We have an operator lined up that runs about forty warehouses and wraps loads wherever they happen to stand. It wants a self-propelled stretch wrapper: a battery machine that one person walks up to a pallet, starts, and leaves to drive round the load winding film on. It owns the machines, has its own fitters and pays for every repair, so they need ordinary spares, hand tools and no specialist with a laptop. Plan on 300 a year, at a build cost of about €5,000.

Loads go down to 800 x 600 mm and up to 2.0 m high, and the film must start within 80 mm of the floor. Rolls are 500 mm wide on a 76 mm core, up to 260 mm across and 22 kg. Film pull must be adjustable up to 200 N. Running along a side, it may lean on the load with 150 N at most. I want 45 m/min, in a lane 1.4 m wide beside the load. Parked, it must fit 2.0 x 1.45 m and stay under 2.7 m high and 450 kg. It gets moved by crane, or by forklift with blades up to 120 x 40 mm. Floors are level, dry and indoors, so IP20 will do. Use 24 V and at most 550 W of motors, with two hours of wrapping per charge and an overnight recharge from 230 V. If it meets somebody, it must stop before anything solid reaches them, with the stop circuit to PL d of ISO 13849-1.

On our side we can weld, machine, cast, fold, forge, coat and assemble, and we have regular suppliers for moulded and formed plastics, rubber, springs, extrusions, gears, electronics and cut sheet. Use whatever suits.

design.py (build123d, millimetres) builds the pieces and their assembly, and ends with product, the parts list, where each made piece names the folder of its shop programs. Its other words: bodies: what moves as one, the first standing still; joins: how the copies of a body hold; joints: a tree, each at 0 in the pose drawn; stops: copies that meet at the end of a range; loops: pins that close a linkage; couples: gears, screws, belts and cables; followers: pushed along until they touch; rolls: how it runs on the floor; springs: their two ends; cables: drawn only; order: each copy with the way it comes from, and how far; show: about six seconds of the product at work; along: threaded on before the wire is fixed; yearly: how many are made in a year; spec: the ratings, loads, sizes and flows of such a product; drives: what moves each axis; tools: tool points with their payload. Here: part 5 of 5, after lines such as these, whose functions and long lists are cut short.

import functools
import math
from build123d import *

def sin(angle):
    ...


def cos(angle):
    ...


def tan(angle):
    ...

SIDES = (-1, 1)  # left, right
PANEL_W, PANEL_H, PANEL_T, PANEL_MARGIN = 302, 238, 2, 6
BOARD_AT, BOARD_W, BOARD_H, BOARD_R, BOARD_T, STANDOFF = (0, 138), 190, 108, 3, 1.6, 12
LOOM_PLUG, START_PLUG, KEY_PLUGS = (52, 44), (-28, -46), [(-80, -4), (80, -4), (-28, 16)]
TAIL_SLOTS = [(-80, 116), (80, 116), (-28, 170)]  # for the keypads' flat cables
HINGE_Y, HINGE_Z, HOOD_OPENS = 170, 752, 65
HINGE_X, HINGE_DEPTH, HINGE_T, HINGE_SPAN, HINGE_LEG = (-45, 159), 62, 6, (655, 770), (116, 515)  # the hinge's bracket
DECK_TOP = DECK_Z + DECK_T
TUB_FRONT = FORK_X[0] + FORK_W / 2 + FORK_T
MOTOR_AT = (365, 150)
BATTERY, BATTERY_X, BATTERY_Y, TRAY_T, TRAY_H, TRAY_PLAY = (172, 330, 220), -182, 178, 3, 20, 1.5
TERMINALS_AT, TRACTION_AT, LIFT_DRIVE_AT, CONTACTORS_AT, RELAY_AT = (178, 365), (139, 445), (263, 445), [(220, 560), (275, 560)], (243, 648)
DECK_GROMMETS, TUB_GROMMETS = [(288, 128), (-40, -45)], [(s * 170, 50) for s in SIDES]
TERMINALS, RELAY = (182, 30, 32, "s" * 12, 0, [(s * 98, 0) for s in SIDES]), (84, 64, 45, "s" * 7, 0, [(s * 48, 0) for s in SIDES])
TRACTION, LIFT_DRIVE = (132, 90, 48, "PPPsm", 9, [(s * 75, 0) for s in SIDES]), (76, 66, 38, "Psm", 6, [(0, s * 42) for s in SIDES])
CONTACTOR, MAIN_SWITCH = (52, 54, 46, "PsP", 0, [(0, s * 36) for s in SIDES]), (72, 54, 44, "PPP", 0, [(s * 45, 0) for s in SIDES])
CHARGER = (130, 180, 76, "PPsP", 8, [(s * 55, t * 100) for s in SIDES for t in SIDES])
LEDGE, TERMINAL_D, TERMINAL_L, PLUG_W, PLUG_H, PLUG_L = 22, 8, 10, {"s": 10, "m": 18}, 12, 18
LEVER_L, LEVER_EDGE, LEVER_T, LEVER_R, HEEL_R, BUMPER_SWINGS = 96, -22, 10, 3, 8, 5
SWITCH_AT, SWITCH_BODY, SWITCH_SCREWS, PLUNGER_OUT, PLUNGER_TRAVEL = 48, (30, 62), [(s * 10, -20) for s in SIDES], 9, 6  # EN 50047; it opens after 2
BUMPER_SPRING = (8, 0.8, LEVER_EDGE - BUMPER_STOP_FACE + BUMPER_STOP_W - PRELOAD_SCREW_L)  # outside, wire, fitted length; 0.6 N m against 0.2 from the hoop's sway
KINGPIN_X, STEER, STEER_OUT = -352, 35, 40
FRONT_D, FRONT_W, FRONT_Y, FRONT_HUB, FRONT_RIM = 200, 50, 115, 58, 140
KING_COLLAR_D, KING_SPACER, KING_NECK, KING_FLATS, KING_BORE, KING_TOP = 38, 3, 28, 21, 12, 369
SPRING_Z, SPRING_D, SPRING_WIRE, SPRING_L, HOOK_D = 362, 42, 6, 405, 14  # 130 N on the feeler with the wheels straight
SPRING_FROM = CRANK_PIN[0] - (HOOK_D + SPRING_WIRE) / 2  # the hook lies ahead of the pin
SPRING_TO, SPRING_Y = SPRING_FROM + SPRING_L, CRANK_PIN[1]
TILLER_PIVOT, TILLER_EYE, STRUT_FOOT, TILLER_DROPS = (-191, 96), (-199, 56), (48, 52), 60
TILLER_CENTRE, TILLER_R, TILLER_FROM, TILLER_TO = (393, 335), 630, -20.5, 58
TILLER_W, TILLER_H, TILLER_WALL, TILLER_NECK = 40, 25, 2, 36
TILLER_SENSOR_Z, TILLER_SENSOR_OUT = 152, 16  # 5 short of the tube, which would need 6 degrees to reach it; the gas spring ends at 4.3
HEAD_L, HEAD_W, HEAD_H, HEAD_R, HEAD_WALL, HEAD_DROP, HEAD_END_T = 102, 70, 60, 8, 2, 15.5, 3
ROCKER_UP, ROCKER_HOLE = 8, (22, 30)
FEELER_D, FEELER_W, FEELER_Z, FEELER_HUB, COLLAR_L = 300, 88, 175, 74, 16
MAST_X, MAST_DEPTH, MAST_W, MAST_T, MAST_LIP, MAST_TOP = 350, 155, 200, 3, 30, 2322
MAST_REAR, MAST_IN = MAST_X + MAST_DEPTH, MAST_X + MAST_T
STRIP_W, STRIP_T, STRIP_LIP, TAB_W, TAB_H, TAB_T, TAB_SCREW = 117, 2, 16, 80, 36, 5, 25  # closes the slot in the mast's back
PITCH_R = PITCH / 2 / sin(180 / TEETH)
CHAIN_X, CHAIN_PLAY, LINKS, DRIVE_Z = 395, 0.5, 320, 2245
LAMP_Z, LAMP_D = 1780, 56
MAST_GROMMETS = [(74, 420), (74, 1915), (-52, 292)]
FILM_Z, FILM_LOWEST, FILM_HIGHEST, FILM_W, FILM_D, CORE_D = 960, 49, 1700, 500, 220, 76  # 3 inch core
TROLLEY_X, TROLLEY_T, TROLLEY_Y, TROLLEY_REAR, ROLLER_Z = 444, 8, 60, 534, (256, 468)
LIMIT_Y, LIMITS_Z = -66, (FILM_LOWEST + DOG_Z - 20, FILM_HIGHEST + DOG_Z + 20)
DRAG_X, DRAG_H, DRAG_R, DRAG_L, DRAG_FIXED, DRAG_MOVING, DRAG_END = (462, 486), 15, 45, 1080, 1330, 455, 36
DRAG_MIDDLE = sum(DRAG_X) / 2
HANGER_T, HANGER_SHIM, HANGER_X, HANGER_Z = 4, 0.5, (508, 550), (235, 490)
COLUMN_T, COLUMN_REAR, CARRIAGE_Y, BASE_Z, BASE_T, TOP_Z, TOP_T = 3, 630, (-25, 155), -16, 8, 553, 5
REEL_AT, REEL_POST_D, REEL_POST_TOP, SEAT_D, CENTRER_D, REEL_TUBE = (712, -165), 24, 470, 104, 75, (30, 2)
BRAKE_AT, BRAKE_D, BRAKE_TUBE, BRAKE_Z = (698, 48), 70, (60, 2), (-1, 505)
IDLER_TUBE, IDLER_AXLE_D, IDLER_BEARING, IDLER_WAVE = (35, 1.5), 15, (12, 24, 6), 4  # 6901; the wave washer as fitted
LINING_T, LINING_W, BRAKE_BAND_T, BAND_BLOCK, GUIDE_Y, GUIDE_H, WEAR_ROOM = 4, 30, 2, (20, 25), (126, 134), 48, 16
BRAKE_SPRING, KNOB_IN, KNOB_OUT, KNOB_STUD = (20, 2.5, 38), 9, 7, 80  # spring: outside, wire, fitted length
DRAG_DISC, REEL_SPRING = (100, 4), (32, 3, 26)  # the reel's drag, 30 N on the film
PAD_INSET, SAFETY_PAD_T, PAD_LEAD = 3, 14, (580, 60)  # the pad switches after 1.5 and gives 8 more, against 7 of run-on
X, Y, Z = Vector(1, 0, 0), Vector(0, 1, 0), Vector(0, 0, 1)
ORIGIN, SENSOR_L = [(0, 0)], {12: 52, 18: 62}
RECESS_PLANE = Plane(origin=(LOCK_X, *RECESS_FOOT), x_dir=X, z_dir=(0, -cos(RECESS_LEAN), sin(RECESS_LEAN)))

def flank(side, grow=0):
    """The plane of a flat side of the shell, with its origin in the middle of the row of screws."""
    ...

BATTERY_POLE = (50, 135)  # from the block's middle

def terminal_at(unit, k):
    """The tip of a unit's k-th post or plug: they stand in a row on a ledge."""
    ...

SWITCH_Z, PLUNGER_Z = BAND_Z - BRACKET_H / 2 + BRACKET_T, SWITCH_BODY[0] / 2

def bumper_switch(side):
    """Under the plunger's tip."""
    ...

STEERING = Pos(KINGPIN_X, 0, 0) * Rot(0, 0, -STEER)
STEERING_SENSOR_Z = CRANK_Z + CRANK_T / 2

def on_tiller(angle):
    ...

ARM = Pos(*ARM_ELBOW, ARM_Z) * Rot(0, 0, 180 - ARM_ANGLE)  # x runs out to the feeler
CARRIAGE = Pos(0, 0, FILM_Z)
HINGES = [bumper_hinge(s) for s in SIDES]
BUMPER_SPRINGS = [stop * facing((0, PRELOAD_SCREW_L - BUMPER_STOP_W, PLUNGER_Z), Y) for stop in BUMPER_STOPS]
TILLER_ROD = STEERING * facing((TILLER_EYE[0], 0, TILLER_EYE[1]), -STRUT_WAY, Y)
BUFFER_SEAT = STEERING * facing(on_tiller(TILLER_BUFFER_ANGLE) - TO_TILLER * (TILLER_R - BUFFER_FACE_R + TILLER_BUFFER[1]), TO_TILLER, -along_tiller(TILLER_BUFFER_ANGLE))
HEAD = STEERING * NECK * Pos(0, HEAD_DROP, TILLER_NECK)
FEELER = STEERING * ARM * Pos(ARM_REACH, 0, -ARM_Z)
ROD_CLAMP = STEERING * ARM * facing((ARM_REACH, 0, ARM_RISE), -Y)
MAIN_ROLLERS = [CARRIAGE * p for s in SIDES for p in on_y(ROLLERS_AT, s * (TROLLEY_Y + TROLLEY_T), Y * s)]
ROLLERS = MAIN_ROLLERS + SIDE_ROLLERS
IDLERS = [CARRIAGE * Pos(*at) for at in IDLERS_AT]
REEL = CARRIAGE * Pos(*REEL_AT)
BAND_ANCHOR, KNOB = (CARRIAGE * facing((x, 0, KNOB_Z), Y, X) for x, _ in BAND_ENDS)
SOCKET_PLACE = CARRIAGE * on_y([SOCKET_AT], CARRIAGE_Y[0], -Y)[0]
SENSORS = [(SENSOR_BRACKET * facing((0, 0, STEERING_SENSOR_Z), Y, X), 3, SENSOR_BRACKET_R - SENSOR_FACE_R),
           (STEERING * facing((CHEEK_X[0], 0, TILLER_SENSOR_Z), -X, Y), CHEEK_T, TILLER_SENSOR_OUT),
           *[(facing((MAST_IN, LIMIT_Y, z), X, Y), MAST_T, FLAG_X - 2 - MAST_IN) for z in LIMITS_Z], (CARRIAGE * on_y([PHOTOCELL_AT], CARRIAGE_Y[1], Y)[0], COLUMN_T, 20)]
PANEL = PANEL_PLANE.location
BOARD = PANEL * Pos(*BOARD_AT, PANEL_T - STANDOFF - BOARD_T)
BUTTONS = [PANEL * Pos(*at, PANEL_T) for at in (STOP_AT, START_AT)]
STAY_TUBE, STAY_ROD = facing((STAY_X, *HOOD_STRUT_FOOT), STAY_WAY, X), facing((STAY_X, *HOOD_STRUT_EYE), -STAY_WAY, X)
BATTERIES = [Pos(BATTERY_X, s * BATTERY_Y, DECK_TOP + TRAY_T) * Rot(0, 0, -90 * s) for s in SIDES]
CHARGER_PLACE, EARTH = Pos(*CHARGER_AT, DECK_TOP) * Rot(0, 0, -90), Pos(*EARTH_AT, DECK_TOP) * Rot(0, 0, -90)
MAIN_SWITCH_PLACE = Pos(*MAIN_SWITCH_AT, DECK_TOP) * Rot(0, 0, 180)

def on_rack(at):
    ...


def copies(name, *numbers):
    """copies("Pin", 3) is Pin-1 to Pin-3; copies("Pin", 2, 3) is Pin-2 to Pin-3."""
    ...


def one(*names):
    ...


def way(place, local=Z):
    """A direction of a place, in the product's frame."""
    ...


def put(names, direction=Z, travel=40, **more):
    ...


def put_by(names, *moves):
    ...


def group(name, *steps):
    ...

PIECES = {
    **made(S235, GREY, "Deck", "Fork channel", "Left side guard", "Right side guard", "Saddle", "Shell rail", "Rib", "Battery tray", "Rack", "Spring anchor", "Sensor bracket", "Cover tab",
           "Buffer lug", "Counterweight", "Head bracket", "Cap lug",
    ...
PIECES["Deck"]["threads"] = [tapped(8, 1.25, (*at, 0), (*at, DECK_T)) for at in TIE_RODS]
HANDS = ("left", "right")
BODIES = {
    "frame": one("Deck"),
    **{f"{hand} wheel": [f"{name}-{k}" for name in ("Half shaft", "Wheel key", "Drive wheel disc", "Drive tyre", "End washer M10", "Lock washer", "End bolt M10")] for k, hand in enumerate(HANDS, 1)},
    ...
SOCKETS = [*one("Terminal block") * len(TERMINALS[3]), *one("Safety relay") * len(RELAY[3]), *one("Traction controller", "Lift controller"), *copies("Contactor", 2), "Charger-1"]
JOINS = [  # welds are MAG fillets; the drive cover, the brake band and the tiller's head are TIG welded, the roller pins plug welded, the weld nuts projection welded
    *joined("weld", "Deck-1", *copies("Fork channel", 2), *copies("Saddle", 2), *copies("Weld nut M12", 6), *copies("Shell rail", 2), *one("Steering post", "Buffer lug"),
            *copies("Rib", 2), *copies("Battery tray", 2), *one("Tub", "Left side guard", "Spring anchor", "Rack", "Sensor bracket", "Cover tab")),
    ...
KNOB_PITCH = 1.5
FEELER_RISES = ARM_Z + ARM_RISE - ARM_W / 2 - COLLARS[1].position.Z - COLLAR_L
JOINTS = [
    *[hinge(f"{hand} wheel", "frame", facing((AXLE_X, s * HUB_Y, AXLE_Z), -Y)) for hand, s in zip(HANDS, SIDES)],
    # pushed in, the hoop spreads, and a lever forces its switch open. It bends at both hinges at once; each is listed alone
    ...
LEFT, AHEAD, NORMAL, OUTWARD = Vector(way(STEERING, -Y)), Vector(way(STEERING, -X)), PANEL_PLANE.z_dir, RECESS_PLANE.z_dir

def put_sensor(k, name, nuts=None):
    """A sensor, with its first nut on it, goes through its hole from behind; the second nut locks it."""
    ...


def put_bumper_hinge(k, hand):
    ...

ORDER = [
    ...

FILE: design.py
    group("steering", put("Steering crown-1"), put(["Kingpin-1", "Steering post-2"]), put("Steering cheek-1", LEFT), put(one("Nose plate", "Tiller stop"), AHEAD),
          put("Steering cheek-2", -LEFT), put("Buffer seat-1", AHEAD), put("Front axle-1", LEFT, 200), put("Arm brace-1", -LEFT), put("Feeler arm-1", -LEFT), put("Clamp boss-1", way(ROD_CLAMP)),
          put("Stop sleeve-1"), put("Tube plug-1", way(STEERING * ARM, X)), put("Tube plug-2", way(STEERING * ARM, -X)), put("Tiller buffer-1", way(BUFFER_SEAT)), *put_sensor(2, "Proximity switch-1"),
          put(one("Tiller gas spring", "Tiller gas spring rod"), -Z, 30), put(copies("Long spacer", 2), -Z, 30), put("Long pin-2", LEFT, 80), put("E-clip-2", -LEFT, 10),
          *[put([f"{name}-{k}" for name in names], LEFT * -s, 70) for k, s in enumerate(SIDES, 1)
            for names in (("Front wheel bearing", "Front wheel hub", "Front tyre"), ("End washer M8",), ("End bolt M8",))]),
    put("@steering", -Z, 200, turn={"at": [KINGPIN_X, 0, 0], "axis": list(Z), "angle": STEER + 30}), *put_sensor(1, "Steering sensor-1"),
    put("Kingpin spacer-1", Z, 60), group("crank", put("Steering crank-1"), put("Crank pin-1")), put("@crank", Z, 60),
    put("Kingpin washer-1"), put("Kingpin nut-1"),
    group("eye bolt", put("Eye bolt-1"), put("Anchor jam nut-1", X, 100)), put("@eye bolt", -X, 100), put("Anchor washer-1", X, 90), put("Anchor nut-1", X, 90), put("Steering spring-1"),
    *put_bumper_hinge(1, "left"), put("Bracket screw-5", -Y), *put_bumper_hinge(2, "right"),
    group("feeler", put("Feeler rod-1"), put("Collar-1", -Z, 60), put("Collar screw-1", way(FEELER, X)), put(one("Feeler hub", "Feeler tyre"), Z, 320), put("Collar-2", Z, 240),
          put("Collar screw-2", way(FEELER, X))),
    put("@feeler", -Z, 220), put("Rod screw-1", way(ROD_CLAMP)),
    # mast, lying on the bench
    group("trolley", put("Trolley web-1"), put(copies("Trolley side", 2), X), put(one("Chain block", "Limit flag"), -X), put("Chain dog-1", -X),
          *[put(f"Roller pin-{k}", way(place)) for k, place in enumerate(MAIN_ROLLERS, 1)], put(copies("Roller spacer", 4), -X),
          *[step for k, place in enumerate(ROLLERS, 1) for step in (
              group(f"roller {k}", put(f"Trolley roller-{k}"), put([f"Roller bearing inner-{k}", f"Roller bearing outer-{k}"], way(place))), put(f"@roller {k}", way(place)))],
          *[put(f"E-clip-{k + 3}", way(place), 10) for k, place in enumerate(MAIN_ROLLERS, 1)], put(copies("Eccentric", 4), -X), put(copies("Eccentric screw", 4), -X)),
    group("head bracket", put("Head bracket-1"), put("Weld nut M16-1", -Z)),
    group("mast cap", put("Mast cap-1"), put(["Cover tab-2", *copies("Cap lug", 2)], -Z), put("Lift buffer-2", -Z, 20)),
    group("mast", put("Mast-1"), put(copies("Weld nut M6", 2), X), put_by("Mast stiffener-1", Vector(15, -45), X * 160), put("Track-1", Y, 60), put("Track-2", -Y, 60),
          put("Lid lug-1", -X), put("@head bracket", Z, 90), put("Mast foot-1", -Z), put("Idler plate-1", -X), put("Jack lug-1", -X), put(copies("Mast grommet", 3), -X), put("Stiffener grommet-1", -Y, 20),
          *put_sensor(3, "Proximity switch-2"), *put_sensor(4, "Proximity switch-3"), put(one("Lamp base", "Lamp lens"), -X), put("Ring nut-1", X),
          put(one("Lift gearmotor", "Lift shaft"), -X, 70), put(copies("Gearbox screw", 4), X),
          put("@trolley", Z, 1150), put("@mast cap", Z, 60), put("Lifting eye-1"), put(copies("Cap screw", 2), X),
          put("Sprocket key-1", Z, 10), put("Drive sprocket-1", X, 160), put("End washer M6-1", X), put("Sprocket screw-1", X),
          put("Idler standoff-1", X, 160), put(one("Idler sprocket", "Idler sprocket bearing"), X, 160), put("Idler bolt-1", X, 230), put("Idler standoff-2", -X, 70),
          put("Idler washer-1", -X), put("Idler nut-1", -X), group("jack", put("Jack screw-1"), put("Jack nut-1", -Z)), put("@jack", Z, 50),
          {"put": ["Chain-1"], "in_place": "wound"}, put(copies("Chain screw", 2), X, 160), put("Drag chain-1", X, 90), put(copies("Drag chain screw", 2), X)),
    put(one("Charger", "Main switch", "Earth lug")), put([*copies("Unit screw", 13, 18), "Earth screw-1"]),
    put("@mast", Z, 150), *[put_by(copies("Mast bolt", 6)[k::2], Z * 120, Y * s * 400) for k, s in enumerate(SIDES)],
    group("slot cover", put("Slot cover-1"), put("Drag chain anchor-1", -X), put(copies("Cover screw", 7, 8), X)), put("@slot cover", X, 60), put(copies("Cover screw", 4), X),
    # film carriage, built on the bench
    group("brake roller", put("Brake roller-1"), put("Lower journal-1", -Z), put("Upper journal-1"), put("Roller cover-1", Z, 620)),
    *[group(f"film idler {k}", put(f"Film idler-{k}"), put(f"Idler cap-{2 * k - 1}", -Z), put(f"Idler cap-{2 * k}"), put(f"Idler axle-{k}", Z, 600),
            *[put([f"Idler bearing {ring}-{2 * k - 1 + end}" for ring in ("outer", "inner")], Z * s, 70) for end, s in enumerate(SIDES)],
            put(f"Lower idler spacer-{k}", -Z), put(f"Idler wave washer-{k}", Z, 60), put(f"Upper idler spacer-{k}", Z, 60)) for k in (1, 2)],
    *[group(f"housing {k}", put(name), put([f"Brake bearing outer-{k}", f"Brake bearing inner-{k}"], Z * s)) for k, name, s in zip((1, 2), one("Bearing housing", "Floating housing"), SIDES)],
    group("top plate", put("Top plate-1"), put("Brake guide-1"), put("@housing 2", -Z), put(copies("Housing screw", 2))),
    group("brake band", put("Brake band-1"), put("Band block-1", -X), put("Band block-2", X), put("Brake lining-1")),
    group("reel", put("Reel tube-1"), put("Reel seat-1", -Z), put("Reel centrer-1")),
    group("carriage", put("Carriage column-1"), put("Carriage hanger-1", -X), put("Column cap-1"), put("Base plate-1", -Z), *put_sensor(5, "Photocell-1", copies("Photocell nut", 2)),
          put("@housing 1"), put(copies("Lower housing screw", 2), -Z), put("@brake roller"), put("@film idler 1"), put("@film idler 2"), put(copies("Lower plate screw", 2), -Z),
          put("@top plate", Z, 80), put([*copies("Top screw", 2), *copies("Plate screw", 2)]), put("Brake drum-1", Z, 80), put("Drum pin-1", X),
          put("Band bolt-1", Y, 60), put("Band nut-1", -Y), put("@brake band", -Y, 180),
          put("Brake box-1", Z, 130), put(copies("Box screw", 2), -X), put(copies("Box screw", 3, 4), X), put("Brake spring-1", Y), put("Knob stop-1", Y, 70), put("Brake knob-1", Y, 90),
          put("Drag disc-1"), put("Reel post-1"), put("Reel bolt-1", -Z), put("@reel", Z, 500), put("Reel washer-1"), put("Reel spring-1"), put("End washer M10-3"), put("End bolt M10-3"),
          put("Safety pad-1", -Z),
          put(one("Carriage socket", "Carriage plug"), -Y), put(copies("Socket screw", 2), -Y, 9)),
    put("@carriage", X, 60), put(copies("Hanger shim", 4)[::2], -Z, 70), put(copies("Hanger shim", 4)[1::2], Z, 70),
    *[put(copies(name, 2 * k - 1, 2 * k), Y * s) for k, s in enumerate(SIDES, 1) for name in ("Hanger washer", "Hanger bolt")],
    # leads and batteries
    put([*copies("Signal plug", len(SOCKETS) - 1), *copies("Motor plug", 2)], -Y, 20), put(f"Signal plug-{len(SOCKETS)}", Z, 20),
    put(copies("Tie rod", 2)), put("Battery-1", Z, 60), put("Battery-2", Z, 60), put(copies("Battery stop", 2)), put(copies("Battery stop screw", 4)),
    put("Battery strap-1"), put(copies("Strap nut", 2)),
    # covers
    put_by("Shell-1", Z * 700, -X * 700), put(copies("Shell screw", 4), way(flank(-1).location)), put(copies("Shell screw", 5, 8), way(flank(1).location)),
    group("hood frame", put("Panel carrier-1"), put(copies("Hood arm", 2), -NORMAL)),
    group("hood hinge", put("Hinge bracket-1"), put("Hood buffer-1", -X), put("Hood buffer-2", X), put("@hood frame", -Y, 150), put("Hood pivot-1", -X), put("Hood pivot-2", X),
          put(one("Stay foot spacer", "Stay eye spacer"), X), put(one("Hood gas spring", "Hood gas spring rod"), X), put(one("Stay foot screw", "Stay eye screw"), X, 50),
          put("Pivot nut-1", X, 10), put(copies("Pivot nut", 2, 4), -X, 10)),
    put_by("@hood hinge", -Y * 150, NORMAL * 400), put(copies("Hinge screw", 3), -Y, 30),
    group("hood", put("Hood-1"), put(one("Lock barrel", "Lock plug"), OUTWARD, 70), put("Lock nut-1", -OUTWARD, 60), *[put(name, -OUTWARD) for name in one("Lock cam", "End washer M5", "Cam screw")]),
    put_by("@hood", RECESS_PLANE.y_dir * 16, NORMAL * 200),
    group("panel", put("Panel-1"), put(copies("Standoff", 6), NORMAL), put("Display filter-1", -NORMAL), put([*copies("Keypad", 2), "Key strip-1"], NORMAL),
          put(one("Stop button body", "Stop mushroom"), NORMAL, 60), put(one("Start button body", "Start cap"), NORMAL, 60), put(copies("Ring nut", 2, 3), -NORMAL, 60),
          put("Logic board-1", -NORMAL), put(copies("Board screw", 6), -NORMAL)),
    put("@panel", NORMAL, 80), put(copies("Panel screw", 4), NORMAL),
    group("drive cover", put("Drive cover-1"), put("Cover cleat-1", X), put("Cover lid-1"), put("Cover chin-1", -Z)),
    put("@drive cover", -X, 120), put(copies("Cover screw", 5, 6)), put(copies("Cleat screw", 2), -X, 60),
    # tiller and bumper
    group("tiller", put("Tiller-1"), put("Tiller lug-1", LEFT), put("Tiller lug-2", -LEFT), put("Head front-1", way(HEAD)), put("Tiller head-1", way(HEAD)), put("Head back-1", way(HEAD)),
          put("Grip-1", -LEFT), put("Grip-2", LEFT), put("Travel switch-1", way(HEAD))),
    put("@tiller", AHEAD, 80), put("Long pin-1", LEFT, 80), put("E-clip-1", -LEFT, 10),
    put(copies("Short spacer", 2), -Z, 30), put("Short pin-1", LEFT, 70), put("E-clip-3", -LEFT, 10),
    put("Bumper band-1", -Z, 150), *[put(names, way(HINGES[k - 1], Y)) for k in (1, 2) for names in ([f"Bumper clamp-{k}"], copies("Bumper screw", 4 * k - 3, 4 * k))],
    put("Film roll-1", Z, 520),
]


def cable(d, colour, *corners):
    """Straight runs through the corners, with bends of 3.2 d. A body's name among them carries the corners that follow it."""
    body, points = "frame", []
    for corner in corners:
        if isinstance(corner, str):
            body = corner
        else:
            points.append((body, Vector(corner)))
    ways = [(b - a).normalized() for (_, a), (_, b) in zip(points, points[1:])]
    through = [(*points[0], ways[0])]
    for (body, point), before, after in zip(points[1:], ways, ways[1:]):
        lead = 3.2 * d * tan(before.get_angle(after) / 2)
        through += [(body, point - before * lead, before), (body, point + after * lead, after)] if lead > 0.5 else [(body, point, after)]
    through.append((*points[-1], ways[-1]))
    return {"d": d, "finish": f"{colour} rubber", "through": [[body, list(point), list(heading)] for body, point, heading in through]}


def on(place, *points):
    return [(place * Pos(*point)).position for point in points]


def lead_out(unit, at, k, y):
    """A post or plug on the rack, and the corner straight in front of it."""
    tip, = on(on_rack(at), terminal_at(unit, k))
    return [tip, Vector(tip.X, y, tip.Z)]


def loom(k, y):
    return lead_out(TERMINALS, TERMINALS_AT, k, y)


def relay(k, y):
    return lead_out(RELAY, RELAY_AT, k, y)


def contactor(which, k, y):
    return lead_out(CONTACTOR, CONTACTORS_AT[which - 1], k, y)


def traction(k, y):
    return lead_out(TRACTION, TRACTION_AT, k, y)


def lift_drive(k, y):
    return lead_out(LIFT_DRIVE, LIFT_DRIVE_AT, k, y)


def lead_up(unit, place, k, rise):
    """A post or plug of a unit on the deck, and the corner above it."""
    return on(place, *[Vector(terminal_at(unit, k)) + Z * z for z in (0, rise)])


def charger(k, rise):
    return lead_up(CHARGER, CHARGER_PLACE, k, rise)


def main_switch(k, rise):
    return lead_up(MAIN_SWITCH, MAIN_SWITCH_PLACE, k, rise)


def pole(battery, side, rise):
    return on(BATTERIES[battery - 1], *[(BATTERY_POLE[0], side * BATTERY_POLE[1], BATTERY[2] + 14 + z) for z in (0, rise)])


def sensor_lead(k, d=12):
    face, _, out = SENSORS[k - 1]
    return on(face, (0, 0, out - SENSOR_L[d] - 22), (0, 0, out - SENSOR_L[d]))


def through_mast(k, y, z, outside, inside):
    """Two corners either side of a grommet, so far off its middle."""
    return [(x, MAST_GROMMETS[k - 1][0] + y, MAST_GROMMETS[k - 1][1] + z) for x in (MAST_X - outside, MAST_X + inside)]


def up_mast(y, z, x):
    """In at the lower grommet, up the mast's closed corner and out at the upper one, so far off their middles and behind the wall."""
    return [*through_mast(1, y, z, 40, x), *through_mast(2, y, -z, 36, x)[::-1]]


def along_deck(y):
    """Forward between the batteries, under the steering spring."""
    return [(60 - y, 80 + y, DECK_TOP + 12), (-y, y, DECK_TOP + 12)]


def to_kingpin(side):
    y = side * 2.6
    return [*along_deck(y), (-225, y, DECK_TOP + 12), (-318, y, 410), (KINGPIN_X, y, 410), (KINGPIN_X, y, KING_TOP), "steering"]


def to_bumper_switch(k, side):
    (x, y), (tub_y, z), tail = DECK_GROMMETS[1], TUB_GROMMETS[side > 0], -PLUNGER_OUT - SWITCH_BODY[1] - 15
    return [*relay(k, 100 + 4 * side), (60 - 4 * side, 90 + 3 * side, 400), (50 - 4 * side, y + 3 * side, 370), (x, y + 3 * side, 340), (x, y + 3 * side, z), (TUB_FRONT + 45, tub_y, z), (TUB_FRONT - 30, tub_y, z),
            *on(bumper_switch(side), (0, tail - 30, PLUNGER_Z), (0, tail, PLUNGER_Z))]


def over_hinge(off):
    """Up to the hood's hinge and along its axis, where opening only twists a free length of 120, then along the arm. off: how far beside the axis."""
    y, (front, rear) = HINGE_Y - off, (HINGE_X[0] + 15, HINGE_X[1] - 13 - off)
    return [(front, y, 610), (front, y, HINGE_Z), "hood", (rear, y, HINGE_Z), (rear, 80, 632), (rear, 20, 745)]


MOTOR_LEAD_Z, SLOT_Y, SLOT_Z = MOTOR_AT[1] + 58, -TROLLEY_Y - TROLLEY_T / 2, HANGER_Z[0] - 3.5
ON_COVER, ON_WEB = MAST_REAR - STRIP_T - 5, TROLLEY_X + TROLLEY_T + 4
# the drag chain's loop as it hangs at this height; it moves half as far as the lift, and at each end of the stroke its shorter leg is still 57 long
DRAG_BEND = (DRAG_FIXED + FILM_Z + DRAG_MOVING + math.pi * DRAG_R - DRAG_L) / 2
DRAG_LOOP = [["frame", [DRAG_MIDDLE, -DRAG_R * cos(a), DRAG_BEND + DRAG_R * sin(a)], [0, sin(a), cos(a)]] for a in (180, 270, 360)]
DRAG_CHAIN = {"d": DRAG_H, "finish": "black plastic", "through": [["frame", [DRAG_MIDDLE, DRAG_R, DRAG_FIXED - DRAG_END], list(-Z)], *DRAG_LOOP,
                                                                 ["lift", [DRAG_MIDDLE, -DRAG_R, FILM_Z + DRAG_MOVING - DRAG_END], list(Z)]]}
MAST_LEAD = cable(6, "black", *loom(12, 100), (290, MAST_GROMMETS[2][0], 375), *through_mast(3, 0, 0, 60, 20), (420, MAST_GROMMETS[2][0], DECK_TOP + 7), (420, 48, DECK_TOP + 7),
                  (ON_COVER - 8, 48, DECK_TOP + 7), (ON_COVER - 8, 48, 320), (ON_COVER, 8, 380),
                  (ON_COVER, 8, DRAG_FIXED + 30), (DRAG_MIDDLE, DRAG_R, DRAG_FIXED + 30), (DRAG_MIDDLE, DRAG_R, DRAG_FIXED))
CONDUIT = cable(16, "black", "lift", *on(CARRIAGE, (545, SLOT_Y, 221), (655, -35, 262)), *on(SOCKET_PLACE, (0, -72, 26)))  # between the column and a full roll
TROLLEY_LEAD = cable(6, "black", "lift", *on(CARRIAGE, (DRAG_MIDDLE, -DRAG_R, DRAG_MOVING), (DRAG_MIDDLE, -DRAG_R, DRAG_MOVING + 30), (ON_WEB, -8, DRAG_MOVING + 30), (ON_WEB, -8, SLOT_Z),
                                             (ON_WEB, SLOT_Y, SLOT_Z), (516, SLOT_Y, SLOT_Z), (532, SLOT_Y, 221), (545, SLOT_Y, 221)))
CABLES = [
    # power
    cable(8, "black", *pole(1, 1, 34), *pole(2, -1, 34)[::-1]),
    cable(8, "red", *pole(2, 1, 45), *main_switch(3, 170)[::-1]),
    cable(8, "red", *main_switch(1, 200), *contactor(2, 3, 60)[::-1]),
    cable(6, "red", *[contactor(which, k, 0)[0] + Vector(s * TERMINAL_D / 2, 4) for which, k, s in ((2, 1, -1), (1, 3, 1))]),
    cable(8, "red", *contactor(1, 1, 112), *traction(1, 112)[::-1]),
    cable(8, "black", *pole(1, -1, 55), *traction(2, 60)[::-1]),
    cable(7, "black", *traction(3, 130), (TRACTION_AT[0] + 10, 130, 470), (LIFT_DRIVE_AT[0] - 30, 140, 476), *lift_drive(1, 140)[::-1]),
    cable(6, "red", *charger(1, 90), *main_switch(2, 110)[::-1]),
    cable(6, "black", *charger(2, 150), *on(BATTERIES[0], *[(BATTERY_POLE[0], -BATTERY_POLE[1] - out, BATTERY[2] + 7) for out in (75, 10)])),
    cable(4, "#6fa22a", *charger(4, 40), (40, -124, 372), *on(EARTH, (45, 0, 2.5), (18, 0, 2.5))),
    cable(11, "black", *traction(5, 96), (*DECK_GROMMETS[0], 396), (*DECK_GROMMETS[0], MOTOR_LEAD_Z), (MOTOR_AT[0] - 22, 135, MOTOR_LEAD_Z)),
    cable(9, "black", *lift_drive(3, MAST_GROMMETS[0][0]), *up_mast(0, 5, 40)[1:], (MAST_X - 36, 52, DRIVE_Z - 285)),
    # control
    cable(5, "black", *[main_switch(1, 0)[0] + Vector(out, 0, -5) for out in (TERMINAL_D / 2, 30)], (292, -180, 440), (200, 70, 430), *loom(6, 110)[::-1]),
    cable(4.5, "grey", *charger(3, 75), (164, 0, 407), *loom(5, 90)[::-1]),
    cable(6, "grey", *loom(3, 138), *traction(4, 138)[::-1]),
    cable(6, "grey", *loom(9, 148), *lift_drive(2, 148)[::-1]),
    cable(9, "grey", *loom(4, 70), (140, 76, 520), (90, HINGE_Y, 590), *over_hinge(0), (146, -90, 745), *on(BOARD, (*LOOM_PLUG, -50), (*LOOM_PLUG, -10))),
    cable(4, "grey", "hood", *on(BUTTONS[1], (0, 0, -45), (0, 0, -62)), *on(BOARD, (*START_PLUG, -47), (*START_PLUG, -8))),
    *[cable(0.5, "grey", "hood", *on(PANEL, (*slot, PANEL_T), (*slot, -6)), *on(BOARD, (*plug, BOARD_T + 2))) for slot, plug in zip(TAIL_SLOTS, KEY_PLUGS)],
    # stop circuit
    cable(5, "yellow", *relay(1, 84), (180, 84, 600), (90, HINGE_Y - 10, 600), *over_hinge(10), (110, -50, 715), *on(BUTTONS[0], (0, 0, -90), (0, 0, -45))),
    cable(5, "yellow", *to_bumper_switch(2, -1)),
    cable(5, "yellow", *to_bumper_switch(3, 1)),
    cable(4.5, "yellow", *relay(4, 90), (75, 100, 400), *to_kingpin(1), *on(STEERING, (-1.5, 2.1, 135), (-150, 0, 110)),
          "tiller", *on(STEERING, (-195, 0, 108), *[on_tiller(a) for a in range(-10, TILLER_TO, 13)]),
          *on(HEAD, (0, -HEAD_DROP, -TILLER_NECK), (0, -HEAD_DROP, 40), (0, -ROCKER_UP, HEAD_L - 22))),
    cable(6, "yellow", *relay(5, 80), *loom(7, 80)[::-1]),
    *[cable(4.5, "yellow", *relay(5 + k, 140), *contactor(k, 2, 140)[::-1]) for k in (1, 2)],
    # sensors and lamp
    cable(4.5, "grey", *loom(1, 108), *along_deck(-8), (-170, -60, STEERING_SENSOR_Z), *sensor_lead(1)),
    cable(4.5, "grey", *loom(2, 113), *to_kingpin(-1), *on(STEERING, (1.5, -2.1, TILLER_SENSOR_Z)), sensor_lead(2)[1]),
    cable(4.5, "grey", *loom(8, 100), (240, 20, 400), *sensor_lead(3)),
    cable(4.5, "grey", *loom(10, 100), *up_mast(6, -4, 18), (MAST_X - 36, -30, 1919), (303, LIMIT_Y, 1980), *sensor_lead(4)),
    cable(4.5, "grey", *loom(11, 84), *up_mast(-6, -4, 24)[:2], *[(MAST_X + 24, y, LAMP_Z) for y in (MAST_GROMMETS[0][0] - 6, 38)], (MAST_X + 12.5, 11, LAMP_Z)),
    # the carriage's cable (8 x 0.25 mm2, for drag chains) goes up the slot cover, through the chain, down the trolley's web, out under its side plate, and through a conduit to the plug
    {**MAST_LEAD, "through": MAST_LEAD["through"] + DRAG_LOOP + TROLLEY_LEAD["through"] + CONDUIT["through"][1:]},
    DRAG_CHAIN,
    CONDUIT,
    cable(4.5, "grey", "lift", *on(SOCKET_PLACE, (0, 3, 0), (0, 3, -40)), *sensor_lead(5, 18)),
    cable(4.5, "yellow", "lift", *on(SOCKET_PLACE, (0, -3, 0), (0, -3, -40)), *on(CARRIAGE, (*PAD_LEAD, 300), (*PAD_LEAD, BASE_Z - BASE_T))),
]
MM_PER_DEGREE, LAP = math.radians(PITCH_R), 1200


def turns(d):
    return math.degrees(2 * LAP / d)


product = {
    "name": "Self-propelled pallet stretch wrapper",
    "yearly": 300,
    "pieces": PIECES,
    "bodies": BODIES,
    "joins": JOINS,
    "joints": JOINTS,
    "stops": [
        *[{"joint": f"{hand} bumper hinge", "at": at, "between": [f"Bumper lever-{k}", other]}
          for k, hand in enumerate(HANDS, 1) for at, other in ((0, f"{hand.title()} bumper bracket-1"), (BUMPER_SWINGS, f"Bumper stop-{k}"))],
        {"joint": "steering", "at": 0, "between": one("Stop sleeve", "Steering buffer")},
        {"joint": "steering", "at": STEER + STEER_OUT, "between": one("Stop sleeve", "Steering post")},
        {"joint": "feeler height", "at": FEELER_RISES, "between": ["Collar-2", "Feeler arm-1"]},
        {"joint": "tiller", "at": 0, "between": one("Tiller", "Tiller buffer")},
        {"joint": "tiller", "at": TILLER_DROPS, "between": one("Tiller lug", "Tiller stop")},
        {"joint": "lift", "at": FILM_LOWEST - FILM_Z, "between": ["Trolley web-1", "Lift buffer-1"]},
        {"joint": "lift", "at": FILM_HIGHEST - FILM_Z, "between": ["Trolley web-1", "Lift buffer-2"]},
        {"joint": "brake knob", "at": -360 * KNOB_IN / KNOB_PITCH, "between": ["Knob stop-1", "Band block-2"]},
        {"joint": "hood", "at": 0, "between": one("Hood arm", "Hood buffer")},
        {"joint": "hood", "at": HOOD_OPENS, "between": one("Hood gas spring", "Hood gas spring rod")},
    ],
    "loops": [
        {"between": ["tiller strut rod", "tiller"], "at": list(TILLER_ROD.position), "axis": list(LEFT)},
        {"between": ["hood strut rod", "hood"], "at": list(STAY_ROD.position), "axis": list(X)},
    ],
    "couples": [
        {"follows": "drive sprocket", "drive": "lift", "ratio": -1 / MM_PER_DEGREE, "between": ["Drive sprocket-1", "Chain dog-1"], "belt": "Chain-1"},
        {"follows": "idler sprocket", "drive": "drive sprocket", "between": ["Idler sprocket-1", "Drive sprocket-1"], "belt": "Chain-1"},
    ],
    "followers": [{"joint": f"{hand} plunger", "between": [f"Switch plunger-{k}", f"Bumper lever-{k}"], "toward": 1} for k, hand in enumerate(HANDS, 1)],
    "springs": [
        {"copy": "Steering spring-1", "from": ["frame", [SPRING_TO, SPRING_Y, SPRING_Z]], "to": ["steering", [SPRING_FROM, SPRING_Y, SPRING_Z]]},
        {"copy": "Brake spring-1", "from": ["lift", list((KNOB * Pos(0, 0, GUIDE_Y[1])).position)], "to": ["brake knob", list((KNOB * Pos(0, 0, GUIDE_Y[1] + BRAKE_SPRING[2])).position)]},
        {"copy": "Reel spring-1", "from": ["lift", list((REEL * Pos(0, 0, REEL_POST_TOP)).position)], "to": ["reel", list((REEL * Pos(0, 0, REEL_POST_TOP - REEL_SPRING[2])).position)]},
        *[{"copy": f"Bumper spring-{k}", "from": ["frame", list(place.position)], "to": [f"{hand} bumper hinge", list((place * Pos(0, 0, BUMPER_SPRING[2])).position)]}
          for k, (hand, place) in enumerate(zip(HANDS, BUMPER_SPRINGS), 1)],
    ],

    "drives": [
        # one motor, 1.5 N m, through 32:1 and the differential, 54 m/min; each wheel is listed with half of its 44 N m
        # in reverse and by the tiller it creeps at 20 m/min. Tripped at full speed it runs 40 until the bumper switches, 72 until the brake is in and 155 under
        # the brake's 1020 N, and so stands 50 short of the 318 that the hoop leads the tiller by
        *[{"joint": f"{hand} wheel", "by": ["Transaxle-1", f"Half shaft-{k}"], "rated": 22, "peak": 40, "speed": 412, "brake": True} for k, hand in enumerate(HANDS, 1)],
        # 0.72 N m through 100:1 at 40%: 28 N m on the sprocket, 5 m/min; it creeps through the last 150 above the floor
        {"joint": "lift", "by": one("Lift gearmotor", "Lift shaft"), "rated": 810, "peak": 1300, "speed": 86, "brake": True},
    ],
    "tools": [{"on": "Reel seat-1", "at": list((REEL * Pos(0, 0, FILM_W / 2)).position), "payload_kg": 22}],
    "rolls": {"along": list(-X), "wheels": [["left wheel", "Drive tyre-1"], ["right wheel", "Drive tyre-2"]]},
    # Rails: 24 V from the two batteries in series (50 A peak), through the main switch and its 63 A fuse; minus goes to the traction controller, and on from there.
    #   24 V power: behind two contactors in series (80 A), on 16 mm2. 24 V control: from the main switch, 3 A fuse on the terminal block, with minus from the traction controller's signal cable.
    #   5 V, 0.5 A: made on the logic board. 230 V: only in the charger, whose cord is plugged in with the hood open; its earth has a screw of its own in the deck.
    # Charger (12 A): to the tap between fuse and main switch, and to the battery's minus, on 6 mm2. Its inhibit contact is a logic board input, and bars travel.
    # Traction motor (18 A, 34 A peak) and its brake: traction controller, 2 x 6 + 2 x 0.75 mm2 through the deck.
    # Lift motor (10 A, 16 A peak), its brake and encoder: lift controller, 2 x 2.5 + 5 x 0.25 mm2 up the mast. The pulses go on to the logic board by its signal cable.
    # Stop circuit: the stop button and each bumper switch (two NC contacts, four cores each) and the safety pad (four cores of the carriage's cable) are the safety relay's inputs.
    #   Each of its two channels feeds one contactor's coil (0.17 A) and reads back its mirror contact; either cuts both drives, and lets their brakes fall in.
    #   It stays off until the start button resets it. Driving forward, by hand or unattended, bumper and pad are always live: the hoop stops the machine at the operator's legs.
    #   Back-off: the travel switch is plugged into the relay, and each of its two poles has a reverse contact on one channel. After a trip, and only while both are closed,
    #   the relay bridges bumper and pad for 3 s at most, never the stop button, and its own contact on the controllers' one-way creep inputs (by the terminal block)
    #   leaves them only backward and up. No sensor has a part in this. The logic board only reads the relay's state and the switch, and can only withhold its enable.
    # Steering sensor (0 to 10 V): logic board input. From the steering's angle and the speed the board sums the heading, and so counts laps round a load of any size.
    # Tiller and two limit sensors: logic board inputs, by the terminal block and the loom.
    #   A wrap runs only while the tiller's sensor is on, so a broken one bars it.
    # Battery: the logic board measures its supply, and shows the charge on the lower display between wraps. Under 23.6 V at rest it sounds the buzzer,
    #   and under 23.2 it starts no more wraps, but lets the machine be driven to its socket. Both controllers cut off by themselves at 21 V.
    # Lamp: logic board output, up the mast. Keypads and start button: their plugs on the logic board. There is no fan.
    # Each lead but those on posts ends in a coded plug that passes the grommets, so that mast, hood and steering are wired on the bench.
    "cables": CABLES,
    "order": ORDER,
    "show": [
        {"move": {"steering": STEER, "lift": FILM_LOWEST - FILM_Z}, "seconds": 1.5},
        {"move": {"roll": LAP, "lift": FILM_HIGHEST - FILM_Z, **{f"{hand} front wheel": turns(FRONT_D) for hand in HANDS}, "feeler wheel": turns(FEELER_D), "reel": turns(FILM_D),
                  "brake roller": -turns(BRAKE_D), **{f"film idler {k}": turns(IDLER_TUBE[0]) for k in (1, 2)}}, "seconds": 3, "steady": True},
        {"move": {"steering": 0, "lift": 0, "tiller": 45}, "seconds": 1.5},
    ],
    "spec": {
        "grams": 325000, "volts": 24, "watts": 550, "ip": 20, "size": [None, 1280, None],
        "work": [{"drive": "lift", "by": "motor", "out": "lift", "travel": FILM_HIGHEST - FILM_LOWEST, "newtons": 220, "rated": 810}],
        "loads": [{"on": "Film idler-2", "newtons": 200, "way": list(Y), "at": list((IDLERS[1] * Pos(0, 0, FILM_W / 2)).position)},  # the film's pull
                  {"on": "Feeler rod-1", "newtons": 150, "way": list(-Y), "at": list((FEELER * Pos(0, 0, FEELER_Z)).position)}],
    },
}
